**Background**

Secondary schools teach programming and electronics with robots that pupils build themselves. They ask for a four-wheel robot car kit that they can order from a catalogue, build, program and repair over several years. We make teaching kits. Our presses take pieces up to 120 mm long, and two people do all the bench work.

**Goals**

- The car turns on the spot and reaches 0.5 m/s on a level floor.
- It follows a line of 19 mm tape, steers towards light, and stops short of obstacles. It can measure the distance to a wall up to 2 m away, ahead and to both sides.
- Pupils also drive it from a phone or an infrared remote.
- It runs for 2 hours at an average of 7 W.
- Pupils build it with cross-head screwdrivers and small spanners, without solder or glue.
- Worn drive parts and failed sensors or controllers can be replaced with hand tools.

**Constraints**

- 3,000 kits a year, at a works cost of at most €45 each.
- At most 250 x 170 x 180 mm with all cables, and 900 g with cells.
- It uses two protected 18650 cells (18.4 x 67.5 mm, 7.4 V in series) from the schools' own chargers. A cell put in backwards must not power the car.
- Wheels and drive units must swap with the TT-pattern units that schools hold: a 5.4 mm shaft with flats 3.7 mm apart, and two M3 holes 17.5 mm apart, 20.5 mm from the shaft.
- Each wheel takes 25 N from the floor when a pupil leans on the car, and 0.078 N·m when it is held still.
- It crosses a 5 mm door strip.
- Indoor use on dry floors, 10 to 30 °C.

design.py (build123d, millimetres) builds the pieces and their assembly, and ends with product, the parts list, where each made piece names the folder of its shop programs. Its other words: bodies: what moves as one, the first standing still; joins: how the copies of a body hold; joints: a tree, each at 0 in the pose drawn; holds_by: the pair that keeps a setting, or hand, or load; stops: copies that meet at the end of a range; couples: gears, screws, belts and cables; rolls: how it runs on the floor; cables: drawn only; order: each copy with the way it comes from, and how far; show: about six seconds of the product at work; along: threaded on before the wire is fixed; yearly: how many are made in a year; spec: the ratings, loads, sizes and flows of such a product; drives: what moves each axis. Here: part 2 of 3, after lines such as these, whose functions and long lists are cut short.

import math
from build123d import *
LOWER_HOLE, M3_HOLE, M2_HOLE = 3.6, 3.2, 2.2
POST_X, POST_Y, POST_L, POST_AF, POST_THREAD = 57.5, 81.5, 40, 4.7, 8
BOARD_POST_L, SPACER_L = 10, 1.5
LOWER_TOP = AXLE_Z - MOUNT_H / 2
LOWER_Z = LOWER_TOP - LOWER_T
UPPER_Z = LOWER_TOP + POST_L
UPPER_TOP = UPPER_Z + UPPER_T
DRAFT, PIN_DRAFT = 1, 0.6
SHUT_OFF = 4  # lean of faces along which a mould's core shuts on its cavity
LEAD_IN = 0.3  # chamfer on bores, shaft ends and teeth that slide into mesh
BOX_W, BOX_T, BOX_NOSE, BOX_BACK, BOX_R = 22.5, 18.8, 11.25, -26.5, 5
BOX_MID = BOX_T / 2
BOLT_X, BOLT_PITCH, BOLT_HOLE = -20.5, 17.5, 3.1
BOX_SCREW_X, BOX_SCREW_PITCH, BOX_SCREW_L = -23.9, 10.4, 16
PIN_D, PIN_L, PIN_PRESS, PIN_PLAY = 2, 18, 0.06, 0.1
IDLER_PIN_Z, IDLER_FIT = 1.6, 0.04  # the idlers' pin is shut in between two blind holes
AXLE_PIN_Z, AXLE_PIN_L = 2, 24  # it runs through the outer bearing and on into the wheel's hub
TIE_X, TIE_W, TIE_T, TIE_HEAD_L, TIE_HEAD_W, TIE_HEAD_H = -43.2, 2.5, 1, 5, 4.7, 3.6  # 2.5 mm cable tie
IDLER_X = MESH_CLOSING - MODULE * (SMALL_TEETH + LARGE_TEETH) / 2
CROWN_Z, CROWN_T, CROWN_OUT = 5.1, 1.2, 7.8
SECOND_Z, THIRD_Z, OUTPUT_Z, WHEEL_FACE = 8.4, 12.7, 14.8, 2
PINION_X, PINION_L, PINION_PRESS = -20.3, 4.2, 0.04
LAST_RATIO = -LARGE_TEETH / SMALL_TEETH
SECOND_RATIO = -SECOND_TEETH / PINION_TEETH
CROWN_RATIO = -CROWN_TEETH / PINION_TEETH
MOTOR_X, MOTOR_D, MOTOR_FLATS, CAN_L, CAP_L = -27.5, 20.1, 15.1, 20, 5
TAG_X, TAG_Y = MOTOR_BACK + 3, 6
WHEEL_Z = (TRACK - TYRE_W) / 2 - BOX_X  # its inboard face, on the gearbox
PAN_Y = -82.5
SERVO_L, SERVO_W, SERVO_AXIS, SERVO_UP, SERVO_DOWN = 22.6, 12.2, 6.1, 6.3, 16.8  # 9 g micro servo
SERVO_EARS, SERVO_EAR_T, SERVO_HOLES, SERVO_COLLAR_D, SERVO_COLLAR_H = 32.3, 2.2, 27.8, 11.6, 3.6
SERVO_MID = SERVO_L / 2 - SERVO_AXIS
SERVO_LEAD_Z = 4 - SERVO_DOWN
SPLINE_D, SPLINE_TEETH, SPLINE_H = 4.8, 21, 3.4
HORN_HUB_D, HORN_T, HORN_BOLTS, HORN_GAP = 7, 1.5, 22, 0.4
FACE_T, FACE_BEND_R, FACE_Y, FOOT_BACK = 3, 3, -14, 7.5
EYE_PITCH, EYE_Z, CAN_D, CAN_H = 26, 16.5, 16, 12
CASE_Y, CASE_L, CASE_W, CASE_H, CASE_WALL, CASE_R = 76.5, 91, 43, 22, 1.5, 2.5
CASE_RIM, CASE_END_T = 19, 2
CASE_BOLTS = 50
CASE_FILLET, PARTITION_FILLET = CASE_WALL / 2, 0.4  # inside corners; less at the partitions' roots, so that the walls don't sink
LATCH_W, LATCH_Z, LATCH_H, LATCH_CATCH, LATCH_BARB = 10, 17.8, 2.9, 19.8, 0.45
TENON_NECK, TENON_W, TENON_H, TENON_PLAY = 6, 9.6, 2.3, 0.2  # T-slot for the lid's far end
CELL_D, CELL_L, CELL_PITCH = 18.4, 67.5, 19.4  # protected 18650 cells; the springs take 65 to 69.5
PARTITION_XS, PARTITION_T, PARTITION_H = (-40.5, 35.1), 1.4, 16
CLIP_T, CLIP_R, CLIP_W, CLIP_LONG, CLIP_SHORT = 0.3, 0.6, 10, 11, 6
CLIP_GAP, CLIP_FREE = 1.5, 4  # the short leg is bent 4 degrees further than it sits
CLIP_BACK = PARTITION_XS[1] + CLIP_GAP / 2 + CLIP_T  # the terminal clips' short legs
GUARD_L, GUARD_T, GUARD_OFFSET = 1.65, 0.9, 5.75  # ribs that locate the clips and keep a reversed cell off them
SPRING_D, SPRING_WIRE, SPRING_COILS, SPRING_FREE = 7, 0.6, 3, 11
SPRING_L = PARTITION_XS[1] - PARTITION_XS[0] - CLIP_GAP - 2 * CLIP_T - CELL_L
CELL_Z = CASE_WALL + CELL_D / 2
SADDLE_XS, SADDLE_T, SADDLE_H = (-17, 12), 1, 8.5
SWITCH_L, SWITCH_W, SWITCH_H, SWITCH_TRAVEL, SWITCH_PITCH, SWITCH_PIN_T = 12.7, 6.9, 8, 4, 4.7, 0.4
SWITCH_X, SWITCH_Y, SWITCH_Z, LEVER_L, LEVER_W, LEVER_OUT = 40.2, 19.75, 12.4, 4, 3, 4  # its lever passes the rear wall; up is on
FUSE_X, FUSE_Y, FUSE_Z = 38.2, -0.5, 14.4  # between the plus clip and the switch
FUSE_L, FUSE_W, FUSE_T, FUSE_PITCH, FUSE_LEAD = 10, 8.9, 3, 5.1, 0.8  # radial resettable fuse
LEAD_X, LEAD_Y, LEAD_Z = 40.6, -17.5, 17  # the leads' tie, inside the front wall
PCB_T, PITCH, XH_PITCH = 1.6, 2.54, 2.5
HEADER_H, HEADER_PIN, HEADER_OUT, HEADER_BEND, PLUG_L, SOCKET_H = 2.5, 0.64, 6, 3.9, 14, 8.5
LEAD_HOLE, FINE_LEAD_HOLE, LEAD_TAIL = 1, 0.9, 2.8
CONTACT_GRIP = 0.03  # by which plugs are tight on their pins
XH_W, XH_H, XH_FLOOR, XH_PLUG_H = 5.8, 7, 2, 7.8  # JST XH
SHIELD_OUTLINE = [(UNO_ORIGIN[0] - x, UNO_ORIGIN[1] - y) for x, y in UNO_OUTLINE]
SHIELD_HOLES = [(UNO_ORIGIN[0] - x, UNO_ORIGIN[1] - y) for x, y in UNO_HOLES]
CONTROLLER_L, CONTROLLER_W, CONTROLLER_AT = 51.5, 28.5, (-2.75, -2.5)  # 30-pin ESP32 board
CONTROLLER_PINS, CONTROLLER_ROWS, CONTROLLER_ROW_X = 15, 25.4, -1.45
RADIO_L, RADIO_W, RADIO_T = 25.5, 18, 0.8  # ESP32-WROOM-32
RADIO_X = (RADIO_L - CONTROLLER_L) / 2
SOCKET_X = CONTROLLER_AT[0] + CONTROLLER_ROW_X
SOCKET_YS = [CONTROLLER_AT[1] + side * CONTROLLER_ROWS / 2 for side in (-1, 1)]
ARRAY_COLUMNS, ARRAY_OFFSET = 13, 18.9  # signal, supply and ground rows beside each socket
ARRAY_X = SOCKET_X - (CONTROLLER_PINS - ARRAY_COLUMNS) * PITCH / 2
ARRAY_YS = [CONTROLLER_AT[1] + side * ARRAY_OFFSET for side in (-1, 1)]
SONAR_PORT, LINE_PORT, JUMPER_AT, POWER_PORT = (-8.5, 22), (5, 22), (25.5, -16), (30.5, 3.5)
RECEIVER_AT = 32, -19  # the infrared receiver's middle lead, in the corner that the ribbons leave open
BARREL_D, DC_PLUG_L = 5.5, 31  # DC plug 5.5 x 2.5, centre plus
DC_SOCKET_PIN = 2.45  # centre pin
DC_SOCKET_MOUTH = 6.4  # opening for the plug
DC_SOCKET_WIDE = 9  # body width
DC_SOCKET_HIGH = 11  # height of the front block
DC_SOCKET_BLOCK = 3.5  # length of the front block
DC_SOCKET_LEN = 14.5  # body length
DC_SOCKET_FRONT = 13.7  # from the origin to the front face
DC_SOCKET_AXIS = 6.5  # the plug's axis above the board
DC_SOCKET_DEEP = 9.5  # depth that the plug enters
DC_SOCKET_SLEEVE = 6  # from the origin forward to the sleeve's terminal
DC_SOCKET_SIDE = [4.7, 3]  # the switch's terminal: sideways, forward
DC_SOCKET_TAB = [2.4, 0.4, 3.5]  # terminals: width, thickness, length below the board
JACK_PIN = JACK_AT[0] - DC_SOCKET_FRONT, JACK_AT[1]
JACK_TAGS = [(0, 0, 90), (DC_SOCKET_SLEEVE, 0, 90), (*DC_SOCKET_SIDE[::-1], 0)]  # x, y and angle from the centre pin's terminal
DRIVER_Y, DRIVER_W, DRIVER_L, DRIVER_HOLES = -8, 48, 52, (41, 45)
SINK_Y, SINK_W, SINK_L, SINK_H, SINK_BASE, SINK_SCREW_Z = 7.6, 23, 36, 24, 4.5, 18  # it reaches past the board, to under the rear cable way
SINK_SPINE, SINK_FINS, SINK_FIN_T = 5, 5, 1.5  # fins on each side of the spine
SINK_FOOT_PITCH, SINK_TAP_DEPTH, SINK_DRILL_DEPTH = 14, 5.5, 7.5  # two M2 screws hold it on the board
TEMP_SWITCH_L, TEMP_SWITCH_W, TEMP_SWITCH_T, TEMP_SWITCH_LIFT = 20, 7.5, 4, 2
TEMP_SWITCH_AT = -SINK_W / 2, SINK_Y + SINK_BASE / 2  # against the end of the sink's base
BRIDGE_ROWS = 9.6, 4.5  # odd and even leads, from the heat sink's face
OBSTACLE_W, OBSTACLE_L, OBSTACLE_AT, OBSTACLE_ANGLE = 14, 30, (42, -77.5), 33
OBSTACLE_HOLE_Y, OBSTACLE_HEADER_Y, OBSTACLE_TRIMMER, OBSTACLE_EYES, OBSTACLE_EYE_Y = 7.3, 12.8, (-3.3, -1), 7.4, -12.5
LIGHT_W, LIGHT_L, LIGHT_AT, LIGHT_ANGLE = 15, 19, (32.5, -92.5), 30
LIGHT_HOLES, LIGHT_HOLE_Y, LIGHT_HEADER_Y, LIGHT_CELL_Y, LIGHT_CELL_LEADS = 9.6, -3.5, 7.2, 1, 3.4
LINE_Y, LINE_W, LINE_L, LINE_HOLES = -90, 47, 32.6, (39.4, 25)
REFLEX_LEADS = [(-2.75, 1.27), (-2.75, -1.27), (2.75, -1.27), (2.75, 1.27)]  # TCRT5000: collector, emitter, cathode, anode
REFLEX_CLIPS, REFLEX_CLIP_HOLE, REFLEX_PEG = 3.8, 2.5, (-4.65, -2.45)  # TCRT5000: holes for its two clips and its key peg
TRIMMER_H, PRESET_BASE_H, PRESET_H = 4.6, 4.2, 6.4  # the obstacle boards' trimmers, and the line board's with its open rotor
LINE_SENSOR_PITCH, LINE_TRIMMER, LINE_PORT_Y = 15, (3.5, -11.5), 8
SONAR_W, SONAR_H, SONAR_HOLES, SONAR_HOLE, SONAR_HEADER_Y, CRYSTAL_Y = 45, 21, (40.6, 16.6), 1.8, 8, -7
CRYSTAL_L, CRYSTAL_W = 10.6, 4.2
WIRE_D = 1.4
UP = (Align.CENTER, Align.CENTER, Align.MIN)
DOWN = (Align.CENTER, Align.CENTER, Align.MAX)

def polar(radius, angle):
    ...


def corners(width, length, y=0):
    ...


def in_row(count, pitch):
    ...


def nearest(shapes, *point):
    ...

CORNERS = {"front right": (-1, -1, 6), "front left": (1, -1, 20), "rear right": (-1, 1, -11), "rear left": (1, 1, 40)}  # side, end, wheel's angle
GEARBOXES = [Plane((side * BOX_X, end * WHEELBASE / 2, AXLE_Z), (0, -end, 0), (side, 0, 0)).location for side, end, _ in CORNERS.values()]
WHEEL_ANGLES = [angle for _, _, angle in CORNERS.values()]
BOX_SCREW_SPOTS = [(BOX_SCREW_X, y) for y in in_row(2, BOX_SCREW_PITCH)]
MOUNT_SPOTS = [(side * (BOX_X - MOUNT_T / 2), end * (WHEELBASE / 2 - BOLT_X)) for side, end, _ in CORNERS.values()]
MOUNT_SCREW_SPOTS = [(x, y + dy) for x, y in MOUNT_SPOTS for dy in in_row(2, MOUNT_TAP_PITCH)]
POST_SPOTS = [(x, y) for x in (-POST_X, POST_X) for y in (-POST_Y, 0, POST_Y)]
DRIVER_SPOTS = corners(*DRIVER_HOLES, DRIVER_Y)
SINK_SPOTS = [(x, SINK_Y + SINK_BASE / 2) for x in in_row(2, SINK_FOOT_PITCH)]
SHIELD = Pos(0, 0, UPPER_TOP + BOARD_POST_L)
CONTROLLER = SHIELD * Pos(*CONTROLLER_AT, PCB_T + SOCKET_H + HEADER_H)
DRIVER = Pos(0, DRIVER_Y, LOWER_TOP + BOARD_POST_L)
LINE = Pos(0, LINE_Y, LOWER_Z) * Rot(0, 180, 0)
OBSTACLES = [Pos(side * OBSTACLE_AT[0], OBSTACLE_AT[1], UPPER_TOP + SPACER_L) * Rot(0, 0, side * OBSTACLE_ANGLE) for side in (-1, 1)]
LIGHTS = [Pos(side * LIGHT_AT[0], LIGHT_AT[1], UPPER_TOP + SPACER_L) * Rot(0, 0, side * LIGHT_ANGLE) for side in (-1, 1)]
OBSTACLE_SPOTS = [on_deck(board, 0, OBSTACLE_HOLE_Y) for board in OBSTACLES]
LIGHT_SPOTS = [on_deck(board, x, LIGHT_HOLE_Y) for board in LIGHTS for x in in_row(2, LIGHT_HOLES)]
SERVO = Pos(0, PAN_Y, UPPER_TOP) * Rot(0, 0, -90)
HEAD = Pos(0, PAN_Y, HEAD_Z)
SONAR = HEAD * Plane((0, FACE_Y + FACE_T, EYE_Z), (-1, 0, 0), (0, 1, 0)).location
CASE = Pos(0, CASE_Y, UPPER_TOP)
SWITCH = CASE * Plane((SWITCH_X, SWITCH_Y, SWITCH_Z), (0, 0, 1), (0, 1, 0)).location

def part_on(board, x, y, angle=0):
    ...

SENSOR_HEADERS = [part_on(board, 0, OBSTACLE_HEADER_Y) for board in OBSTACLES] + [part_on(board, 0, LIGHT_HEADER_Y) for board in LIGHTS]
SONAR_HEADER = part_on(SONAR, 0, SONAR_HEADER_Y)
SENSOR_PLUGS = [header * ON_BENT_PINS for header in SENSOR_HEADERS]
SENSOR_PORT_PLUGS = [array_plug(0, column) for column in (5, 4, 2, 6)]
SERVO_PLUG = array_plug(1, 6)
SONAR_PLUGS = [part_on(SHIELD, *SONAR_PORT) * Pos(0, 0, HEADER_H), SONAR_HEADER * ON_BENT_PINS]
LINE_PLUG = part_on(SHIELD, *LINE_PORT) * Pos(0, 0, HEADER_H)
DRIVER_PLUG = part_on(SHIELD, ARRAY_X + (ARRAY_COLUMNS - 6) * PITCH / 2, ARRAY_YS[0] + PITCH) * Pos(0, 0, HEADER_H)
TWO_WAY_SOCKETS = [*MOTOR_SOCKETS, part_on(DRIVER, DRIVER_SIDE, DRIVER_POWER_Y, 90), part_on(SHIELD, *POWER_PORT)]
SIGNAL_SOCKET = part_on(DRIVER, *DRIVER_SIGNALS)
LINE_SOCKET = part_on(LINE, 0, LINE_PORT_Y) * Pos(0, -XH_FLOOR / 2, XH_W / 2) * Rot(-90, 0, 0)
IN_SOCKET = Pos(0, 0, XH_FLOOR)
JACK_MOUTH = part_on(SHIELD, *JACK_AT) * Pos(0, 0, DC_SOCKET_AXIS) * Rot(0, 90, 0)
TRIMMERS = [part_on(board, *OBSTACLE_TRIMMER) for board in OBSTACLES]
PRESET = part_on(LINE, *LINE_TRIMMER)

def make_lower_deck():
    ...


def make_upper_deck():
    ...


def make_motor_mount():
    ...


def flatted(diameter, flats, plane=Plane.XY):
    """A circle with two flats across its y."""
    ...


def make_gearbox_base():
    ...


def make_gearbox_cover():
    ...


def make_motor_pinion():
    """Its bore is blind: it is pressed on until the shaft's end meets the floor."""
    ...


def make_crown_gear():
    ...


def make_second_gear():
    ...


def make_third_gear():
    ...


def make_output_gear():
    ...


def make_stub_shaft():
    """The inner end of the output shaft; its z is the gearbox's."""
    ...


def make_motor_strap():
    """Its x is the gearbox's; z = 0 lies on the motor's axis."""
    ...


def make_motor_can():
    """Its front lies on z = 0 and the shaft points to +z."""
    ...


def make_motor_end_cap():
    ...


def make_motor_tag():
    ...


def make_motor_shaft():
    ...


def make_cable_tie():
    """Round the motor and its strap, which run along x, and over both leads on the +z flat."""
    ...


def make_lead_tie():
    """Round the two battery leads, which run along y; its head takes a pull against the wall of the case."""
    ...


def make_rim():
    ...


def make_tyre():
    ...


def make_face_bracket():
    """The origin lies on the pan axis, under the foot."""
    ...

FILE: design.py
def make_servo_case():
    """The ears' underside lies on z = 0 and the lead leaves at +x."""
    with BuildPart() as case:
        with BuildSketch(Plane.XY.offset(-SERVO_DOWN)):
            with Locations((-SERVO_MID, 0)):
                RectangleRounded(SERVO_L, SERVO_W, 0.7)
        extrude(amount=SERVO_DOWN + SERVO_UP)
        for z in (SERVO_LEAD_Z + 0.8, SERVO_EAR_T + 0.6):  # seams between the three sections
            with BuildSketch(Plane.XY.offset(z)):
                with Locations((-SERVO_MID, 0)):
                    Rectangle(SERVO_L + 1, SERVO_W + 1)
                    RectangleRounded(SERVO_L - 0.5, SERVO_W - 0.5, 0.5, mode=Mode.SUBTRACT)
            extrude(amount=0.25, mode=Mode.SUBTRACT)
        with BuildSketch():
            with Locations((-SERVO_MID, 0)):
                RectangleRounded(SERVO_EARS, SERVO_W, 1)
                with GridLocations(SERVO_HOLES, 0, 2, 1):
                    Circle(M2_HOLE / 2, mode=Mode.SUBTRACT)
                with GridLocations(SERVO_EARS, 0, 2, 1):
                    Rectangle(4, 1.1, mode=Mode.SUBTRACT)
        extrude(amount=SERVO_EAR_T)
        with BuildSketch(Plane.XY.offset(SERVO_UP)):
            Circle(SERVO_COLLAR_D / 2)
            with Locations((-6.1, 0)):
                Circle(2.7)  # cover of the middle gears
        extrude(amount=SERVO_COLLAR_H)
        with Locations((0, 0, SERVO_UP + SERVO_COLLAR_H)):
            Hole(SPLINE_D / 2 + 0.05, 4)
        with Locations((SERVO_AXIS, 0, SERVO_LEAD_Z)):
            Box(3, 3 * WIRE_D + 0.4, WIRE_D + 0.2, mode=Mode.SUBTRACT)
    return case.part


def spline_section():
    with BuildSketch() as section:
        Polygon(*[polar(SPLINE_D / 2 - 0.25 * (k % 2), k * math.pi / SPLINE_TEETH) for k in range(2 * SPLINE_TEETH)], align=None)
    return section.sketch


def make_servo_output():
    """z = 0 is the top of the case's collar."""
    with BuildPart() as output:
        with Locations((0, 0, HORN_GAP)):
            Cylinder(SPLINE_D / 2, 4, align=DOWN)
        extrude(Pos(0, 0, HORN_GAP) * spline_section(), SPLINE_H - HORN_GAP)
        with Locations((0, 0, SPLINE_H)):
            Hole(1, 5)
    return output.part


def make_servo_horn():
    with BuildPart() as horn:
        Cylinder(HORN_HUB_D / 2, FACE_T + HORN_T, align=UP)
        with BuildSketch(Plane.XY.offset(FACE_T)):
            with BuildSketch(mode=Mode.PRIVATE) as eyes:
                Circle(HORN_HUB_D / 2 - 0.2)
                with GridLocations(HORN_BOLTS + 1, 0, 2, 1):
                    Circle(2.3)
            make_hull(eyes.edges())
            with GridLocations(HORN_BOLTS, 0, 2, 1):
                Circle(SONAR_HOLE / 2, mode=Mode.SUBTRACT)
        extrude(amount=HORN_T)
        extrude(spline_section(), SPLINE_H - HORN_GAP, mode=Mode.SUBTRACT)
        Hole(M2_HOLE / 2)
    return horn.part


# ---------------------------------------------------------------- battery box
def case_rib(x, y, length, width, top):
    """A drafted rib on the case's floor; its sizes are those at the top."""
    with BuildPart() as rib:
        with BuildSketch(Plane.XY.offset(top)):
            with Locations((x, y)):
                Rectangle(length, width)
        extrude(amount=1 - top, taper=-PIN_DRAFT)
    return rib.part


def case_notches():
    """Open at the rim: for the switch's lever, the leads and the neck of the lid's tenon."""
    rear, front, far = Plane.XZ.offset(-CASE_W / 2), Plane.XZ.offset(CASE_W / 2), Plane.YZ.offset(CASE_L / 2)
    with BuildPart() as notches:
        for wall, at, floor, width in ((rear, SWITCH_X, SWITCH_Z - (LEVER_L + SWITCH_TRAVEL + 1) / 2, LEVER_W + 1),
                                       (front, LEAD_X, LEAD_Z - WIRE_D - 0.2, WIRE_D + 0.4), (far, 0, CASE_RIM - TENON_H, TENON_NECK)):
            top = width + 2 * (CASE_H - floor) * math.tan(math.radians(SHUT_OFF))
            with BuildSketch(wall):
                Polygon((at - width / 2, floor), (at + width / 2, floor), (at + top / 2, CASE_H), (at - top / 2, CASE_H), align=None)
            extrude(amount=CASE_WALL + 0.25, both=True)
    return notches.part


def case_room():
    """The three bays inside the case, rounded at the floor and up the walls."""
    with BuildPart() as room:
        with BuildSketch(Plane.XY.offset(CASE_RIM)):
            with Locations(((CASE_END_T - CASE_WALL) / 2, 0)):
                Rectangle(CASE_L - CASE_END_T - CASE_WALL, CASE_W - 2 * CASE_WALL)
        extrude(amount=CASE_WALL - CASE_RIM, taper=DRAFT)
        fillet(room.edges().filter_by(Axis.X).group_by(Axis.Z)[0], CASE_R - CASE_WALL)
        fillet(room.edges().filter_by(Axis.Y).group_by(Axis.Z)[0], CASE_FILLET)
        for x in PARTITION_XS:
            with BuildSketch(Plane.XZ):
                Polygon((x - PARTITION_T / 2 - 0.15, 1), (x + PARTITION_T / 2 + 0.15, 1), (x + PARTITION_T / 2, PARTITION_H), (x - PARTITION_T / 2, PARTITION_H), align=None)
            extrude(amount=CASE_W / 2, both=True, mode=Mode.SUBTRACT)
        fillet([nearest(room.edges(), x + side, 0, CASE_WALL) for x in PARTITION_XS for side in in_row(2, PARTITION_T)], PARTITION_FILLET)
        with BuildSketch(Plane.XY.offset(CASE_RIM)):  # square seat for the corner of the switch
            with Locations((CASE_L / 2 - CASE_WALL, CASE_W / 2 - CASE_WALL)):
                Rectangle(CASE_WALL, CASE_WALL, align=Align.MAX)
        extrude(amount=SWITCH_Z - SWITCH_L / 2 - CASE_RIM, taper=DRAFT)
    return room.part


def make_battery_case():
    near, far = -CASE_L / 2, CASE_L / 2
    with BuildPart() as case:
        with BuildSketch(Plane.XY.offset(CASE_RIM)):
            Rectangle(CASE_L, CASE_W)
        extrude(amount=-CASE_RIM, taper=DRAFT)
        fillet(case.edges().filter_by(Axis.X).group_by(Axis.Z)[0], CASE_R)
        with BuildSketch(Plane.YZ.offset(near)) as end:  # the latch end stands as high as the lid
            with Locations((0, (CASE_RIM + CASE_H) / 2)):
                Rectangle(CASE_W, CASE_H - CASE_RIM)
            fillet(end.vertices().group_by(Axis.Y)[-1], CASE_R)
        extrude(amount=CASE_END_T)
        add(case_room(), mode=Mode.SUBTRACT)
        for side in (-1, 1):
            add(case_rib(PARTITION_XS[0] + GUARD_L / 2, side * (CELL_PITCH / 2 + GUARD_OFFSET), GUARD_L, GUARD_T, PARTITION_H))
            for offset_y in (-GUARD_OFFSET, GUARD_OFFSET):
                add(case_rib(PARTITION_XS[1] - GUARD_L / 2, side * CELL_PITCH / 2 + offset_y, GUARD_L, GUARD_T, PARTITION_H))
        with BuildPart(mode=Mode.PRIVATE) as saddle:  # cradles both cells
            with BuildSketch(Plane.XZ):
                Polygon((-SADDLE_T / 2 - 0.1, 1), (SADDLE_T / 2 + 0.1, 1), (SADDLE_T / 2, SADDLE_H), (-SADDLE_T / 2, SADDLE_H), align=None)
            extrude(amount=CASE_W / 2 - CASE_WALL + 0.1, both=True)
            with Locations(*[Location((0, y, CELL_Z + 0.05), (0, 90, 0)) for y in in_row(2, CELL_PITCH)]):
                Cylinder(CELL_D / 2 + 0.1, 2 * SADDLE_T, mode=Mode.SUBTRACT)
        with Locations(*[(x, 0) for x in SADDLE_XS]):
            add(saddle.part)
        add(case_rib(SWITCH_X, SWITCH_Y - 3, 1.2, 6.4, SWITCH_Z - SWITCH_L / 2))  # under the switch
        add(case_rib(SWITCH_X - SWITCH_W / 2 - 0.9, SWITCH_Y - 2.8, 1.3, 1.2, PARTITION_H))  # beside it
        add(case_rib(SWITCH_X + SWITCH_W / 2 - 0.4, SWITCH_Y - SWITCH_H - 0.85, 2.2, 1.2, CASE_RIM - 1))  # behind it
        add(case_notches(), mode=Mode.SUBTRACT)
        with Locations((far, 0, CASE_RIM - TENON_H)):
            Box(2 * CASE_WALL + 1, TENON_W, TENON_H, align=DOWN, mode=Mode.SUBTRACT)
        with Locations((near, 0, LATCH_Z)):
            Box(2 * CASE_END_T + 1, LATCH_W, LATCH_CATCH - LATCH_Z, align=UP, mode=Mode.SUBTRACT)
            Box(CASE_END_T, LATCH_W, LATCH_H, align=UP, mode=Mode.SUBTRACT)  # step behind which the barb catches
        with GridLocations(CASE_BOLTS, 0, 2, 1):
            Hole(M3_HOLE / 2)
    return case.part


def make_battery_lid():
    """Its coordinates are the case's. A thumb on the grip bows the roof and drops the barb; the lid then slides to +x and lifts."""
    near, far, under = -CASE_L / 2 + CASE_END_T + 0.1, CASE_L / 2, CASE_H - CASE_WALL
    tongue_top, barb_top, tenon_foot = LATCH_CATCH - 0.1, LATCH_CATCH + LATCH_BARB, CASE_RIM - 2 * TENON_H + TENON_PLAY
    with BuildPart() as tenon:
        with BuildSketch(Plane.XY.offset(CASE_RIM)):
            with Locations((far - CASE_WALL / 2, 0)):
                Rectangle(CASE_WALL, TENON_W - 2 * TENON_PLAY)
        extrude(amount=tenon_foot - CASE_RIM, taper=DRAFT)
        with Locations(*[(far, y, CASE_RIM) for y in in_row(2, TENON_NECK + TENON_W - 2 * TENON_PLAY)]):
            Box(2 * CASE_WALL + 1, TENON_W, TENON_H + TENON_PLAY, align=DOWN, mode=Mode.SUBTRACT)
    with BuildPart() as lid:
        with BuildSketch(Plane.YZ.offset(near)) as roof:
            with Locations((0, (CASE_RIM + CASE_H) / 2)):
                Rectangle(CASE_W, CASE_H - CASE_RIM)
            fillet(roof.vertices().group_by(Axis.Y)[-1], CASE_R)
        extrude(amount=far - near)
        with BuildSketch(Plane.YZ.offset(near)) as room:
            with Locations((0, (CASE_RIM + under) / 2)):
                Rectangle(CASE_W - 2 * CASE_WALL, under - CASE_RIM)
            fillet(room.vertices().group_by(Axis.Y)[-1], CASE_R - CASE_WALL)
        extrude(amount=far - CASE_WALL - near, mode=Mode.SUBTRACT)
        add(tenon.part)
        with Locations(*[(x, y, under + 0.5) for x in (-25, 20) for y in in_row(2, CASE_W - 2 * CASE_WALL - 1.3)]):
            Box(12, 1, 3, align=DOWN)  # lips that locate it in the case
        with Locations((SWITCH_X - 1, SWITCH_Y - SWITCH_H / 2, under)):
            Box(4, 1, under - SWITCH_Z - SWITCH_L / 2 - TENON_PLAY, align=DOWN)  # keeps the switch down
        with BuildSketch(Plane.XZ):
            tip, step = near - CASE_END_T, -CASE_L / 2 + CASE_END_T / 2 - 0.05
            Polygon((near + 1.2, under), (near, under), (near, tongue_top), (step, tongue_top), (step - 0.05, barb_top), (step - 0.2, barb_top),
                    (tip, tongue_top), (tip, tongue_top - 1.1), (near + 1.2, tongue_top - 1.1), align=None)  # latch
        extrude(amount=LATCH_W / 2 - 0.4, both=True)
        for k, width in enumerate((9, 6.6, 4.2, 1.8)):  # thumb grip
            with Locations((-36 + 2.2 * k, 0, CASE_H)):
                Box(1.1, width, 0.8, mode=Mode.SUBTRACT)
    return lid.part


def contact_clip(width):
    """A strip folded over a partition; z = 0 is the inside of the fold, and the long leg lies at -x."""
    with BuildPart() as clip:
        with BuildSketch(Plane.XZ) as section:
            with Locations((0, CLIP_T)):
                Rectangle(CLIP_GAP + 2 * CLIP_T, CLIP_LONG + CLIP_T, align=(Align.CENTER, Align.MAX))
            fillet(section.vertices().group_by(Axis.Y)[-1], CLIP_R + CLIP_T)
            with BuildSketch(mode=Mode.PRIVATE) as gap:
                Rectangle(CLIP_GAP, CLIP_LONG, align=(Align.CENTER, Align.MAX))
                fillet(gap.vertices().group_by(Axis.Y)[-1], CLIP_R)
            add(gap.sketch, mode=Mode.SUBTRACT)
            with Locations((0, -CLIP_SHORT)):
                Rectangle(CLIP_GAP, CLIP_LONG, align=(Align.MIN, Align.MAX), mode=Mode.SUBTRACT)
        extrude(amount=width / 2, both=True)
    return clip.part


def make_terminal_clip():
    return contact_clip(CLIP_W)


def make_bridge_clip():
    return contact_clip(CELL_PITCH + CLIP_W)


def make_contact_spring():
    with BuildPart() as spring:
        Cylinder(SPRING_D / 2, SPRING_L, align=UP)
        Hole(SPRING_D / 2 - SPRING_WIRE)
    return spring.part


def make_cell():
    with BuildPart() as cell:
        Cylinder(CELL_D / 2, CELL_L - 1.2, align=UP)
        chamfer(cell.edges().filter_by(GeomType.CIRCLE), 0.4)
        Cylinder(3.3, CELL_L, align=UP)
    return cell.part


def make_switch_body():
    """Its face lies on z = 0 and the lever runs along x."""
    with BuildPart() as body:
        Box(SWITCH_L, SWITCH_W, SWITCH_H, align=DOWN)
        Box(LEVER_L + SWITCH_TRAVEL + 0.1, LEVER_W + 0.1, 1, align=DOWN, mode=Mode.SUBTRACT)
        with Locations(*[(x, 0, -SWITCH_H) for x in in_row(3, SWITCH_PITCH)]):
            Box(1.2, SWITCH_PIN_T, 3.2, align=DOWN)
    return body.part


def make_switch_lever():
    with BuildPart() as lever:
        with Locations((-SWITCH_TRAVEL / 2, 0, LEVER_OUT)):
            Box(LEVER_L, LEVER_W, LEVER_OUT + 0.95, align=DOWN)
    return lever.part


def make_pack_fuse():
    """Its leads leave at +y: the lower lies on the plus clip, and the upper on the switch's top pin."""
    clip, pin = CLIP_BACK + FUSE_LEAD / 2 - FUSE_X, SWITCH_X - (SWITCH_PIN_T + FUSE_LEAD) / 2 - FUSE_X
    with BuildPart() as fuse:
        Box(FUSE_T, FUSE_L, FUSE_W)
        fillet(fuse.edges(), 1.2)
        for z, x, end in ((-FUSE_PITCH / 2, clip, CELL_PITCH / 2), (FUSE_PITCH / 2, pin, SWITCH_Y - SWITCH_H - 0.5)):
            path = [(0, 0), (0, FUSE_L / 2 + 0.5), (x, FUSE_L / 2 + 3), (x, end - FUSE_Y)]
            with BuildSketch(Plane.XY.offset(z)):
                Polygon(*[(u + FUSE_LEAD / 2, v) for u, v in path], *[(u - FUSE_LEAD / 2, v) for u, v in path[::-1]], align=None)
            extrude(amount=FUSE_LEAD / 2, both=True)
    return fuse.part


# ---------------------------------------------------------------- bare boards
def pin_spots(x, y, columns, rows=1):
    return [(x + dx, y + dy) for dx in in_row(columns, PITCH) for dy in in_row(rows, PITCH)]


def bare_board(width, length, *drilled):
    """Each further argument is a drill's diameter and its spots."""
    with BuildPart() as board:
        with BuildSketch():
            Rectangle(width, length)
            for diameter, spots in drilled:
                with Locations(*spots):
                    Circle(diameter / 2, mode=Mode.SUBTRACT)
        extrude(amount=PCB_T)
    return board.part


def make_shield_board():
    with BuildPart() as board:
        with BuildSketch():
            Polygon(*SHIELD_OUTLINE, align=None)
            with Locations(*SHIELD_HOLES):
                Circle(M3_HOLE / 2, mode=Mode.SUBTRACT)
            with Locations(*[Location((JACK_PIN[0] + x, JACK_PIN[1] + y), angle) for x, y, angle in JACK_TAGS]):
                SlotOverall(3, 1, mode=Mode.SUBTRACT)
            with Locations(*pin_spots(*RECEIVER_AT, 3)):
                Circle(FINE_LEAD_HOLE / 2, mode=Mode.SUBTRACT)
            with Locations(*[spot for y in ARRAY_YS for spot in pin_spots(ARRAY_X, y, ARRAY_COLUMNS, 3)]):
                Circle(LEAD_HOLE / 2, mode=Mode.SUBTRACT)
        extrude(amount=PCB_T)
    return board.part


def make_controller_board():
    return bare_board(CONTROLLER_L, CONTROLLER_W)


def make_driver_board():
    return bare_board(DRIVER_W, DRIVER_L, (M3_HOLE, corners(*DRIVER_HOLES)), (M2_HOLE, SINK_SPOTS),
                      (LEAD_HOLE, pin_spots(TEMP_SWITCH_AT[0] - TEMP_SWITCH_T / 2, TEMP_SWITCH_AT[1], 1, 2)))


def make_obstacle_board():
    eyes = [spot for x in in_row(2, OBSTACLE_EYES) for spot in pin_spots(x, OBSTACLE_EYE_Y, 2)]
    return bare_board(OBSTACLE_W, OBSTACLE_L, (M3_HOLE, [(0, OBSTACLE_HOLE_Y)]), (LEAD_HOLE, pin_spots(0, OBSTACLE_HEADER_Y, 3)), (FINE_LEAD_HOLE, eyes))


def make_light_board():
    return bare_board(LIGHT_W, LIGHT_L, (M2_HOLE, [(x, LIGHT_HOLE_Y) for x in in_row(2, LIGHT_HOLES)]), (LEAD_HOLE, pin_spots(0, LIGHT_HEADER_Y, 3)),
                      (FINE_LEAD_HOLE, [(x, LIGHT_CELL_Y) for x in in_row(2, LIGHT_CELL_LEADS)]))


def make_line_board():
    sensors = in_row(3, LINE_SENSOR_PITCH)
    return bare_board(LINE_W, LINE_L, (M3_HOLE, corners(*LINE_HOLES)), (LEAD_HOLE, [(at + x, y) for at in sensors for x, y in (*REFLEX_LEADS, REFLEX_PEG)]),
                      (REFLEX_CLIP_HOLE, [(at, y) for at in sensors for y in in_row(2, REFLEX_CLIPS)]))


def make_sonar_board():
    return bare_board(SONAR_W, SONAR_H, (SONAR_HOLE, corners(*SONAR_HOLES)), (LEAD_HOLE, pin_spots(0, SONAR_HEADER_Y, 4)))


def sink_profile():
    """The heat sink's outline; its face lies on y = 0."""
    pitch, side = (SINK_L - SINK_BASE) / SINK_FINS, [(SINK_W / 2, 0)]
    for k in range(SINK_FINS):
        gap, fin = SINK_BASE + k * pitch, SINK_BASE + (k + 1) * pitch - SINK_FIN_T
        side += [(SINK_W / 2, gap), (SINK_SPINE / 2, gap), (SINK_SPINE / 2, fin), (SINK_W / 2, fin)]
    side.append((SINK_W / 2, SINK_L))
    return side + [(-x, y) for x, y in side[::-1]]


def make_heat_sink():
    with BuildPart() as sink:
        with BuildSketch():
            Polygon(*sink_profile(), align=None)
        extrude(amount=SINK_H)
        with Locations(Location((0, 0, SINK_SCREW_Z), (-90, 0, 0))):
            Cylinder(1.5, SINK_TAP_DEPTH, align=UP, mode=Mode.SUBTRACT)  # M3
            Cylinder(1.25, SINK_DRILL_DEPTH, align=UP, mode=Mode.SUBTRACT)
        with Locations(*[(x, y - SINK_Y) for x, y in SINK_SPOTS]):  # M2, tapped from below
            Cylinder(1, SINK_TAP_DEPTH, align=UP, mode=Mode.SUBTRACT)
            Cylinder(0.8, SINK_DRILL_DEPTH, align=UP, mode=Mode.SUBTRACT)
    return sink.part


# ---------------------------------------------------------------- parts on the boards: z = 0 is the board's face
def make_header_pins(columns, rows):
    with BuildPart() as pins:
        with BuildSketch(Plane.XY.offset(-LEAD_TAIL)):
            with GridLocations(PITCH, PITCH, columns, rows):
                Rectangle(HEADER_PIN, HEADER_PIN)
        extrude(amount=LEAD_TAIL + HEADER_H + HEADER_OUT)
    return pins.part


def make_bent_pins(columns):
    with BuildPart() as pins:
        with GridLocations(PITCH, 0, columns, 1):
            with Locations((0, 0, -LEAD_TAIL)):
                Box(HEADER_PIN, HEADER_PIN, LEAD_TAIL + HEADER_BEND + HEADER_PIN / 2, align=UP)
            with Locations((0, 0, HEADER_BEND)):
                Box(HEADER_PIN, HEADER_OUT + 1.5, HEADER_PIN, align=(Align.CENTER, Align.MIN, Align.CENTER))
    return pins.part


def pin_block(columns, rows, height, depth, hole=HEADER_PIN - CONTACT_GRIP):
    """A plastic block with square holes for header pins, from z = 0."""
    with BuildPart() as block:
        Box(columns * PITCH - 0.04, rows * PITCH - 0.04, height, align=UP)
        with GridLocations(PITCH, PITCH, columns, rows):
            Box(hole, hole, depth, align=UP, mode=Mode.SUBTRACT)
    return block.part


def make_header_bar(columns, rows=1):
    return pin_block(columns, rows, HEADER_H, HEADER_H, HEADER_PIN)


def make_pin_header(columns):
    with BuildPart() as header:
        Box(columns * PITCH, PITCH, HEADER_H, align=UP)
        with GridLocations(PITCH, 0, columns, 1):
            Box(HEADER_PIN, HEADER_PIN, HEADER_H + HEADER_OUT, align=UP)
    return header.part


def make_pin_socket():
    return pin_block(CONTROLLER_PINS, 1, SOCKET_H, HEADER_OUT + 0.5)


def make_jumper_cap():
    return pin_block(2, 1, HEADER_OUT + 1, HEADER_OUT + 0.3)


def make_jumper_plug(ways):
    with BuildPart() as plug:
        add(pin_block(ways, 1, PLUG_L, HEADER_OUT + 0.5))
        with GridLocations(PITCH, 0, ways, 1):
            with Locations((0, 0, PLUG_L)):
                Box(WIRE_D + 0.3, WIRE_D + 0.3, 4, align=DOWN, mode=Mode.SUBTRACT)
            with Locations((0, -PITCH / 2, 5)):
                Box(1.4, 0.8, 2.4, mode=Mode.SUBTRACT)  # window of the contact's latch
        with GridLocations(PITCH, PITCH, ways - 1, 2):
            Box(0.35, 0.35, PLUG_L, rotation=(0, 0, 45), align=UP, mode=Mode.SUBTRACT)  # seams between the contacts' sleeves
    return plug.part


def make_keyed_socket(ways):
    length = (ways + 1) * XH_PITCH
    with BuildPart() as socket:
        Box(length, XH_W, XH_H, align=UP)
        with Locations((0, 0, XH_FLOOR)):
            Box(length - 1.6, XH_W - 1.6, XH_H, align=UP, mode=Mode.SUBTRACT)
            with Locations(*[(x, -XH_W / 2, 1.5) for x in in_row(2, (ways - 1) * XH_PITCH)]):
                Box(1.2, 2, XH_H, align=UP, mode=Mode.SUBTRACT)  # keyways
    return socket.part


def make_keyed_plug(ways):
    length = (ways + 1) * XH_PITCH
    with BuildPart() as plug:
        Box(length - 1.6, XH_W - 1.6 + CONTACT_GRIP, XH_PLUG_H, align=UP)
        with Locations((0, 0, XH_PLUG_H)):
            Box(length, XH_W - 1, 1, align=DOWN)
            with GridLocations(XH_PITCH, 0, ways, 1):
                Box(WIRE_D + 0.3, WIRE_D + 0.6, 4, align=DOWN, mode=Mode.SUBTRACT)
        with Locations(*[(x, 1 - XH_W / 2, 2) for x in in_row(2, (ways - 1) * XH_PITCH)]):
            Box(0.9, 1.6, XH_PLUG_H - 3, align=UP)  # keys
    return plug.part


def make_dc_socket_body():
    back = DC_SOCKET_LEN - DC_SOCKET_FRONT
    with BuildPart() as body:
        with Locations((0, DC_SOCKET_BLOCK / 2 - DC_SOCKET_FRONT, DC_SOCKET_HIGH / 2)):
            Box(DC_SOCKET_WIDE, DC_SOCKET_BLOCK, DC_SOCKET_HIGH)
        with Locations((0, back, DC_SOCKET_AXIS / 2)):
            Box(DC_SOCKET_WIDE, DC_SOCKET_LEN - 1, DC_SOCKET_AXIS, align=(Align.CENTER, Align.MAX, Align.CENTER))
        with Locations(Location((0, back, DC_SOCKET_AXIS), (90, 0, 0))):
            Cylinder(0.9 * (DC_SOCKET_HIGH - DC_SOCKET_AXIS), DC_SOCKET_LEN - 1, align=(Align.CENTER, Align.CENTER, Align.MIN))  # round back
        with Locations(Location((0, -DC_SOCKET_FRONT, DC_SOCKET_AXIS), (90, 0, 0))):
            Cylinder(DC_SOCKET_MOUTH / 2, DC_SOCKET_DEEP, align=(Align.CENTER, Align.CENTER, Align.MAX), mode=Mode.SUBTRACT)
        side, ahead = DC_SOCKET_SIDE
        with Locations((side, -ahead, 0)):
            Box(2 * DC_SOCKET_TAB[1], DC_SOCKET_TAB[0], 2 * DC_SOCKET_TAB[2], mode=Mode.SUBTRACT)  # room for the switch's terminal
    return body.part


def make_dc_socket_metal():
    wide, thick, long = DC_SOCKET_TAB
    side, ahead = DC_SOCKET_SIDE
    with BuildPart() as metal:
        with Locations(Location((0, DC_SOCKET_DEEP - DC_SOCKET_FRONT, DC_SOCKET_AXIS), (90, 0, 0))):
            Cylinder(DC_SOCKET_PIN / 2, DC_SOCKET_DEEP - 1, align=(Align.CENTER, Align.CENTER, Align.MIN))
            fillet(metal.edges().group_by(Axis.Y)[0], 0.3 * DC_SOCKET_PIN)
        with Locations((0, 0, -long / 2), (0, -DC_SOCKET_SLEEVE, -long / 2)):
            Box(wide, thick, long)
        with Locations((side, -ahead, 0)):
            Box(thick, wide, 2 * long)
    return metal.part


def make_barrel_plug():
    sleeve, bore = BARREL_D / 2, (DC_SOCKET_PIN - CONTACT_GRIP) / 2
    with BuildPart() as plug:
        with BuildSketch(Plane.XZ):
            Polygon((bore, -DC_SOCKET_DEEP), (sleeve, -DC_SOCKET_DEEP), (sleeve, 0), (4.8, 0), (4.8, 20), (3.4, 22), (2.6, DC_PLUG_L), (1.6, DC_PLUG_L), (1.6, DC_PLUG_L - 4), (0, DC_PLUG_L - 4), (0, 0.5), (bore, 0.5), align=None)
            with Locations(*[(4.8, z) for z in (6, 10, 14, 18)], *[(3.3 - 0.09 * k, 23 + k) for k in (0, 2, 4, 6)]):
                Rectangle(0.6, 0.6, mode=Mode.SUBTRACT)  # grooves round the grip and the tail
        revolve(axis=Axis.Z)
    return plug.part


def make_radio_module():
    with BuildPart() as module:
        Box(RADIO_L, RADIO_W, RADIO_T, align=UP)
    return module.part


def make_radio_can():
    with BuildPart() as can:
        with Locations((3, 0, RADIO_T)):
            Box(17.6, 15.8, 2.3, align=UP)
        fillet(can.faces().sort_by(Axis.Z)[-1].edges(), 0.4)
    return can.part

def make_bridge_chip():
    """Multiwatt 15, upright; the back of its tab lies on y = 0."""
    with BuildPart() as chip:
        with Locations((0, 0, 3.3)):
            Box(20, 1.6, 17.5, align=(Align.CENTER, Align.MAX, Align.MIN))
            Box(20, 4.5, 10.7, align=(Align.CENTER, Align.MAX, Align.MIN))
        for k, x in enumerate(in_row(15, PITCH / 2)):
            reach = BRIDGE_ROWS[k % 2]
            with Locations((x, -reach, 0)):
                Box(0.7, 0.5, 3.8, align=UP)
                Cone(0.85, 0.4, 0.6, align=UP)
            with Locations((x, -reach, 3.3)):
                Box(0.7, reach - 4, 0.5, align=(Align.CENTER, Align.MIN, Align.MIN))
        with Locations(Location((0, 0, SINK_SCREW_Z), (90, 0, 0))):
            Cylinder(1.85, 4, mode=Mode.SUBTRACT)
    return chip.part


def bent_leads(pitch, height, reach, count=2):
    """Soldered leads that rise through the board and turn to -y."""
    with BuildPart() as leads:
        with GridLocations(pitch, 0, count, 1):
            Cone(0.8, 0.35, 0.5, align=UP)
            with Locations((0, 0, -LEAD_TAIL)):
                Box(0.5, 0.5, LEAD_TAIL + height + 0.25, align=UP)
            with Locations((0, 0, height)):
                Box(0.5, reach, 0.5, align=(Align.CENTER, Align.MAX, Align.CENTER))
    return leads.part


def make_infrared_diode():
    """A 5 mm lamp or receiver that lies level beyond the board's edge."""
    height, reach = 0.9, OBSTACLE_L / 2 + OBSTACLE_EYE_Y + 0.2
    with BuildPart() as diode:
        with BuildSketch(Plane.XY.offset(height)) as section:
            Polygon((0, -reach - 8.6), (2.5, -reach - 8.6), (2.5, -reach - 1), (2.9, -reach - 1), (2.9, -reach), (0, -reach), align=None)
            fillet(nearest(section.vertices(), 2.5, -reach - 8.6), 2.4)
        revolve(axis=Axis((0, 0, height), (0, 1, 0)))
        add(bent_leads(PITCH, height, reach + 0.5))
    return diode.part


def make_photoresistor():
    height, reach = 4.6, 8
    with BuildPart() as cell:
        extrude(flatted(5.2, 4.4, Plane((0, -reach, height), (1, 0, 0), (0, -1, 0))), 2)
        fillet(cell.faces().sort_by(Axis.Y)[0].edges(), 0.5)
        add(bent_leads(LIGHT_CELL_LEADS, height, reach + 0.5))
    return cell.part


def make_infrared_receiver():
    """It lies on its back beyond its leads, so that its lens looks up."""
    height, reach = 1.5, 2
    with BuildPart() as receiver:
        with Locations((0, -reach - 3.5, 0.3)):
            Box(6, 7, 3.1, align=UP)
        with Locations((0, -reach - 3.5, 3.4)):
            Sphere(2.5)
        add(bent_leads(PITCH, height, reach + 0.5, 3))
    return receiver.part


def make_temperature_switch():
    """It stands on two leads; the face on y = 0 is glued to the heat sink."""
    with BuildPart() as switch:
        with Locations((0, 0, TEMP_SWITCH_LIFT)):
            Box(TEMP_SWITCH_W, TEMP_SWITCH_T, TEMP_SWITCH_L, align=(Align.CENTER, Align.MAX, Align.MIN))
        with Locations(*[(x, -TEMP_SWITCH_T / 2, 0) for x in in_row(2, PITCH)]):
            Cone(0.8, 0.4, 0.6, align=UP)
            with Locations((0, 0, -LEAD_TAIL)):
                Box(HEADER_PIN, HEADER_PIN, LEAD_TAIL + TEMP_SWITCH_LIFT + 0.5, align=UP)
    return switch.part


def make_trimmer():
    with BuildPart() as trimmer:
        Box(6.8, 6.8, TRIMMER_H, align=UP)
        fillet(trimmer.edges().filter_by(Axis.Z), 0.4)
        with GridLocations(6.8, PITCH, 2, 2):
            Box(0.8, 0.8, TRIMMER_H, align=UP, mode=Mode.SUBTRACT)  # grooves down its sides
        with Locations((0, 0, TRIMMER_H)):
            Hole(1.7, 1)
    return trimmer.part


def make_trimmer_rotor():
    with BuildPart() as rotor:
        with Locations((0, 0, TRIMMER_H + 0.1)):
            Cylinder(1.7, 1.1, align=DOWN)
            Box(2.6, 0.6, 1, rotation=(0, 0, 40), mode=Mode.SUBTRACT)
    return rotor.part


def make_preset():
    """The line board's trimmer: a round-nosed base on three legs."""
    with BuildPart() as preset:
        with BuildSketch(Plane.XY.offset(PRESET_BASE_H)) as base:
            Rectangle(6.4, 7.4)
            fillet(base.vertices().group_by(Axis.Y)[-1], 2.5)
        extrude(amount=-2)
        with Locations((-2.5, -3.5), (2.5, -3.5), (0, 3.5)):
            Box(1.2, 0.6, PRESET_BASE_H - 0.5, align=UP)
        with Locations((0, 0, PRESET_BASE_H)):
            Hole(1.2, 1.5)
    return preset.part


def make_preset_rotor():
    with BuildPart() as rotor:
        with Locations((0, 0, PRESET_H)):
            Cylinder(3, PRESET_H - PRESET_BASE_H, align=DOWN)
            Cylinder(1.2, PRESET_H - PRESET_BASE_H + 1.5, align=DOWN)
            for angle in (0, 90):
                Box(3.6, 0.8, 2, rotation=(0, 0, angle), mode=Mode.SUBTRACT)
    return rotor.part


def make_reflex_sensor():
    """The LED lies at the chamfered end; the clips are drawn without their barbs."""
    with BuildPart() as sensor:
        Box(10.2, 5.8, 4.6, align=UP)
        chamfer(sensor.edges().filter_by(Axis.Z).group_by(Axis.X)[-1], 1.3)
        with GridLocations(0, REFLEX_CLIPS + 1, 1, 2):
            Box(1.5, 0.8, LEAD_TAIL, align=DOWN)
        with Locations(REFLEX_PEG):
            Cylinder(0.4, 1, align=DOWN)
        Box(1, 5.8, 7, align=UP)  # baffle
        with Locations((-2.3, 0, 5), (2.3, 0, 5)):
            Sphere(1.6)
    return sensor.part


def make_reflex_leads():
    with BuildPart() as leads:
        with Locations(*REFLEX_LEADS):
            Box(0.5, 0.5, LEAD_TAIL + 1, align=DOWN)
    return leads.part


def make_transducer():
    with BuildPart() as can:
        with BuildSketch(Plane.XZ) as section:
            Polygon((0, 0), (CAN_D / 2, 0), (CAN_D / 2, CAN_H), (6.5, CAN_H), (6.5, 5), (1, 5), (3.5, 8.5), (0, 7), align=None)
            fillet(nearest(section.vertices(), CAN_D / 2, CAN_H), 0.6)
        revolve(axis=Axis.Z)
    return can.part


def make_transducer_mesh():
    with BuildPart() as mesh:
        with BuildSketch(Plane.XY.offset(CAN_H - 1)):
            Circle(6.5)
            with Locations(*[(x, y) for x in in_row(11, 1.1) for y in in_row(11, 1.1) if math.hypot(x, y) < 5.6]):
                Rectangle(0.5, 0.5, mode=Mode.SUBTRACT)
        extrude(amount=0.3)
    return mesh.part


def make_crystal():
    with BuildPart() as crystal:
        with BuildSketch():
            SlotOverall(CRYSTAL_L, CRYSTAL_W)
        extrude(amount=3.4)
        fillet(crystal.faces().sort_by(Axis.Z)[-1].edges(), 0.5)
    return crystal.part


# ---------------------------------------------------------------- fasteners
def cross_screw(thread, length, head_d, head_h, point=0):
    """A pan head with a cross recess; the head bears on z = 0."""
    tip = point or 0.12 * thread
    with BuildPart() as screw:
        with BuildSketch(Plane.XZ) as section:
            Polygon((0, -length), (0.2 if point else thread / 2 - tip, -length), (thread / 2, tip - length), (thread / 2, 0), (head_d / 2, 0), (head_d / 2, head_h), (0, head_h), align=None)
            fillet(nearest(section.vertices(), head_d / 2, head_h), 0.65 * head_h)
        revolve(axis=Axis.Z)
        with Locations((0, 0, head_h)):
            for angle in (0, 90):
                Box(0.55 * head_d, 0.13 * head_d, 0.6 * head_h, rotation=(0, 0, angle), align=DOWN, mode=Mode.SUBTRACT)
    return screw.part


def make_low_head_screw(length):
    return cross_screw(3, length, 5.5, 1.2)


def make_pan_screw(thread, length):
    return cross_screw(thread, length, {1.6: 3.2, 2: 4, 3: 5.6}[thread], 0.8 * thread)


def make_gearbox_screw():
    return cross_screw(2, BOX_SCREW_L, 3.8, 1.6, point=1.6)


def hexagon(flats, length, thread, depth):
    with BuildPart() as body:
        Cylinder(0.59 * flats, length, align=UP)
        chamfer(body.edges().filter_by(GeomType.CIRCLE), 0.07 * flats)
        with BuildSketch():
            RegularPolygon(flats / 2, 6, major_radius=False)
        extrude(amount=length, mode=Mode.INTERSECT)
        with Locations((0, 0, 0), (0, 0, length - depth)):
            Cylinder(thread / 2, depth, align=UP, mode=Mode.SUBTRACT)
    return body.part


def make_nut(thread):
    return hexagon({1.6: 3.2, 2: 4, 3: 5.5}[thread], 0.8 * thread, thread, 0.8 * thread)


def make_lock_nut():
    """M3, with a nylon ring in its crown."""
    with BuildPart() as nut:
        add(make_nut(3))
        with Locations((0, 0, 2.4)):
            Cylinder(2.6, 1.6, align=UP)
        fillet(nut.faces().sort_by(Axis.Z)[-1].edges(), 0.6)
        Hole(1.5)
    return nut.part


def make_deck_post():
    return hexagon(POST_AF, POST_L, 3, POST_THREAD)


def make_board_post():
    return hexagon(POST_AF, BOARD_POST_L, 3, BOARD_POST_L)


def make_spacer(bore):
    with BuildPart() as spacer:
        Cylinder(bore / 2 + 1.2, SPACER_L, align=UP)
        Hole(bore / 2)
    return spacer.part


def make_gear_pin(length):
    with BuildPart() as pin:
        Cylinder(PIN_D / 2, length, align=UP)
        chamfer(pin.edges().filter_by(GeomType.CIRCLE), LEAD_IN)
    return pin.part


# ---------------------------------------------------------------- assembly
FLIP = Rot(180, 0, 0)
MOTOR = Pos(MOTOR_X, 0, BOX_MID) * Plane.YZ.location
CLIP_Z = PARTITION_H + 0.4
CLIP_FACES = PARTITION_XS[0] + CLIP_GAP / 2 + CLIP_T, PARTITION_XS[1] - CLIP_GAP / 2 - CLIP_T
CELLS = [CASE * Pos(CLIP_FACES[1], -CELL_PITCH / 2, CELL_Z) * Rot(0, -90, 0), CASE * Pos(CLIP_FACES[0], CELL_PITCH / 2, CELL_Z) * Rot(0, 90, 0)]


def geared(x, z, ratio):
    """The places of one gear in the four gearboxes, turned as its wheel turns it."""
    return [box * Pos(x, 0, z) * Rot(0, 0, ratio * angle) for box, angle in zip(GEARBOXES, WHEEL_ANGLES)]


def from_above(spots, z):
    return [Pos(x, y, z) for x, y in spots]


def from_below(spots, z):
    return [Pos(x, y, z) * FLIP for x, y in spots]


def copies(piece, *places):
    return [place * piece for group in places for place in (group if isinstance(group, list) else [group])]


ROTOR_RATIO = LAST_RATIO**2 * SECOND_RATIO * CROWN_RATIO
ROTORS = [box * MOTOR * Rot(0, 0, ROTOR_RATIO * angle - 90) for box, angle in zip(GEARBOXES, WHEEL_ANGLES)]
MOTORS = [box * MOTOR for box in GEARBOXES]
TAGS = [box * Pos(TAG_X, y, BOX_MID - MOTOR_FLATS / 2) for box in GEARBOXES for y in (-TAG_Y, TAG_Y)]
TIES = [Plane((box * Pos(TIE_X, 0, BOX_MID)).position, (0, -side, 0), (-side, 0, 0)).location for box, (side, _, _) in zip(GEARBOXES, CORNERS.values())]
BOLTS = [box * Pos(BOLT_X, y, 0) for box in GEARBOXES for y in in_row(2, BOLT_PITCH)]
SONAR_BOLTS = [SONAR * Pos(x, y) for x, y in corners(*SONAR_HOLES)]
HORN_SPOTS = [(x, PAN_Y) for x in in_row(2, HORN_BOLTS)]
TRANSDUCERS = [SONAR * Pos(x, 0) * FLIP for x in in_row(2, EYE_PITCH)]
REFLEX_SENSORS = [part_on(LINE, x, 0) for x in in_row(3, LINE_SENSOR_PITCH)]
SENSOR_TOP = UPPER_TOP + SPACER_L + PCB_T

if __name__ == "__main__":
    assembly = Compound(children=[
        Pos(0, 0, LOWER_Z) * make_lower_deck(),  # Lower deck-1
        Pos(0, 0, UPPER_Z) * make_upper_deck(),  # Upper deck-1
        *copies(make_deck_post(), from_above(POST_SPOTS, LOWER_TOP)),  # Deck post
        *copies(make_board_post(), from_above(DRIVER_SPOTS, LOWER_TOP), from_above(SHIELD_HOLES, UPPER_TOP)),  # Board post
        *copies(make_motor_mount(), from_above(MOUNT_SPOTS, LOWER_TOP)),  # Motor mount
        *copies(make_gearbox_base(), GEARBOXES),  # Gearbox base
        *copies(make_gearbox_cover(), [box * Pos(0, 0, BOX_T) * FLIP for box in GEARBOXES]),  # Gearbox cover
        *copies(make_gearbox_screw(), [box * Pos(x, y, BOX_T) for box in GEARBOXES for x, y in BOX_SCREW_SPOTS]),  # Gearbox screw
        *copies(make_gear_pin(PIN_L), geared(IDLER_X, IDLER_PIN_Z, 0)),  # Gear pin
        *copies(make_gear_pin(AXLE_PIN_L), geared(0, AXLE_PIN_Z, 1)),  # Axle pin
        *copies(make_stub_shaft(), geared(0, 0, 1)),  # Stub shaft
        *copies(make_output_gear(), geared(0, OUTPUT_Z, 1)),  # Output gear
        *copies(make_third_gear(), geared(IDLER_X, THIRD_Z, LAST_RATIO)),  # Third gear
        *copies(make_second_gear(), geared(0, SECOND_Z, LAST_RATIO**2)),  # Second gear
        *copies(make_crown_gear(), geared(IDLER_X, CROWN_Z, LAST_RATIO**2 * SECOND_RATIO)),  # Crown gear
        *copies(make_motor_pinion(), [rotor * Pos(0, 0, PINION_X - MOTOR_X) for rotor in ROTORS]),  # Motor pinion
        *copies(make_motor_shaft(), ROTORS),  # Motor shaft
        *copies(make_motor_can(), MOTORS),  # Motor can
        *copies(make_motor_end_cap(), MOTORS),  # Motor end cap
        *copies(make_motor_tag(), TAGS),  # Motor tag
        *copies(make_motor_strap(), [box * Pos(0, 0, BOX_MID) for box in GEARBOXES]),  # Motor strap
        *copies(make_cable_tie(), TIES),  # Cable tie
        *copies(make_pan_screw(3, 30), [bolt * Pos(0, 0, BOX_T) for bolt in BOLTS]),  # Motor bolt
        *copies(make_rim(), geared(0, WHEEL_Z, 1)),  # Rim
        *copies(make_tyre(), geared(0, WHEEL_Z, 1)),  # Tyre
        SERVO * make_servo_case(),  # Servo case-1
        HEAD * Pos(0, 0, -HORN_GAP) * make_servo_output(),  # Servo output-1
        HEAD * make_servo_horn(),  # Servo horn-1
        HEAD * Pos(0, 0, FACE_T + HORN_T) * make_pan_screw(2, 6),  # Horn screw-1
        HEAD * make_face_bracket(),  # Face bracket-1
        SONAR * make_sonar_board(),  # Sonar board-1
        *copies(make_transducer(), TRANSDUCERS),  # Transducer
        *copies(make_transducer_mesh(), TRANSDUCERS),  # Transducer mesh
        SONAR * Pos(0, CRYSTAL_Y) * FLIP * make_crystal(),  # Crystal-1
        SONAR_HEADER * make_header_bar(4),  # Sonar header bar-1
        SONAR_HEADER * make_bent_pins(4),  # Sonar header pins-1
        CASE * make_battery_case(),  # Battery case-1
        CASE * make_battery_lid(),  # Battery lid-1
        CASE * Pos(PARTITION_XS[0], 0, CLIP_Z) * Rot(0, 0, 180) * make_bridge_clip(),  # Bridge clip-1
        *copies(make_terminal_clip(), [CASE * Pos(PARTITION_XS[1], y, CLIP_Z) for y in in_row(2, CELL_PITCH)]),  # Terminal clip
        *copies(make_contact_spring(), CELLS),  # Contact spring
        *copies(make_cell(), [cell * Pos(0, 0, SPRING_L) for cell in CELLS]),  # Cell
        SWITCH * make_switch_body(),  # Switch body-1
        SWITCH * make_switch_lever(),  # Switch lever-1
        CASE * Pos(FUSE_X, FUSE_Y, FUSE_Z) * make_pack_fuse(),  # Pack fuse-1
        CASE * Pos(LEAD_X, LEAD_Y, LEAD_Z) * make_lead_tie(),  # Lead tie-1
        SHIELD * make_shield_board(),  # Shield board-1
        *copies(make_pin_socket(), [part_on(SHIELD, SOCKET_X, y) * Pos(0, 0, SOCKET_H) * FLIP for y in SOCKET_YS]),  # Pin socket
        *copies(make_header_bar(ARRAY_COLUMNS, 3), [part_on(SHIELD, ARRAY_X, y) for y in ARRAY_YS]),  # Pin array bar
        *copies(make_header_pins(ARRAY_COLUMNS, 3), [part_on(SHIELD, ARRAY_X, y) for y in ARRAY_YS]),  # Pin array pins
        part_on(SHIELD, *SONAR_PORT) * make_pin_header(4),  # Sonar port-1
        part_on(SHIELD, *LINE_PORT) * make_pin_header(5),  # Line port-1
        part_on(SHIELD, *JUMPER_AT, 90) * make_pin_header(2),  # Jumper header-1
        part_on(SHIELD, *JUMPER_AT, 90) * Pos(0, 0, HEADER_H) * make_jumper_cap(),  # Jumper cap-1
        part_on(SHIELD, *RECEIVER_AT) * make_infrared_receiver(),  # Infrared receiver-1
        part_on(SHIELD, *JACK_PIN, 90) * make_dc_socket_body(),  # Barrel socket-1
        part_on(SHIELD, *JACK_PIN, 90) * make_dc_socket_metal(),  # Barrel socket metal-1
        JACK_MOUTH * make_barrel_plug(),  # Barrel plug-1
        CONTROLLER * make_controller_board(),  # Controller board-1
        *copies(make_pin_header(CONTROLLER_PINS), [CONTROLLER * Pos(CONTROLLER_ROW_X, y) * FLIP for y in in_row(2, CONTROLLER_ROWS)]),  # Controller header
        part_on(CONTROLLER, RADIO_X, 0) * make_radio_module(),  # Radio module-1
        part_on(CONTROLLER, RADIO_X, 0) * make_radio_can(),  # Radio can-1
        DRIVER * make_driver_board(),  # Driver board-1
        part_on(DRIVER, 0, SINK_Y) * make_bridge_chip(),  # Bridge chip-1
        part_on(DRIVER, 0, SINK_Y) * make_heat_sink(),  # Heat sink-1
        part_on(DRIVER, *TEMP_SWITCH_AT, -90) * make_temperature_switch(),  # Temperature switch-1
        *copies(make_keyed_socket(2), TWO_WAY_SOCKETS),  # Two-way socket
        *copies(make_keyed_plug(2), [socket * IN_SOCKET for socket in TWO_WAY_SOCKETS]),  # Two-way plug
        SIGNAL_SOCKET * make_keyed_socket(6),  # Signal socket-1
        SIGNAL_SOCKET * IN_SOCKET * make_keyed_plug(6),  # Signal plug-1
        LINE * make_line_board(),  # Line board-1
        *copies(make_reflex_sensor(), REFLEX_SENSORS),  # Reflex sensor
        *copies(make_reflex_leads(), REFLEX_SENSORS),  # Reflex leads
        PRESET * make_preset(),  # Line trimmer-1
        PRESET * make_preset_rotor(),  # Line trimmer rotor-1
        LINE_SOCKET * make_keyed_socket(5),  # Line socket-1
        LINE_SOCKET * IN_SOCKET * make_keyed_plug(5),  # Line plug-1
        *copies(make_obstacle_board(), OBSTACLES),  # Obstacle board
        *copies(make_infrared_diode(), [part_on(board, OBSTACLE_EYES / 2, OBSTACLE_EYE_Y) for board in OBSTACLES]),  # Infrared LED
        *copies(make_infrared_diode(), [part_on(board, -OBSTACLE_EYES / 2, OBSTACLE_EYE_Y) for board in OBSTACLES]),  # Phototransistor
        *copies(make_trimmer(), TRIMMERS),  # Trimmer
        *copies(make_trimmer_rotor(), TRIMMERS),  # Trimmer rotor
        *copies(make_light_board(), LIGHTS),  # Light board
        *copies(make_photoresistor(), [part_on(board, 0, LIGHT_CELL_Y) for board in LIGHTS]),  # Photoresistor
        *copies(make_header_bar(3), SENSOR_HEADERS),  # Sensor header bar
        *copies(make_bent_pins(3), SENSOR_HEADERS),  # Sensor header pins
        *copies(make_jumper_plug(3), SENSOR_PLUGS, SENSOR_PORT_PLUGS, SERVO_PLUG),  # Three-way plug
        *copies(make_jumper_plug(4), SONAR_PLUGS),  # Four-way plug
        LINE_PLUG * make_jumper_plug(5),  # Five-way plug-1
        DRIVER_PLUG * make_jumper_plug(6),  # Six-way plug-1
        *copies(make_spacer(M3_HOLE), from_above(OBSTACLE_SPOTS, UPPER_TOP)),  # Spacer M3
        *copies(make_spacer(M2_HOLE), from_above(LIGHT_SPOTS, UPPER_TOP)),  # Spacer M2
        *copies(make_low_head_screw(10), from_below(POST_SPOTS + MOUNT_SCREW_SPOTS + DRIVER_SPOTS, LOWER_Z)),  # Lower deck screw
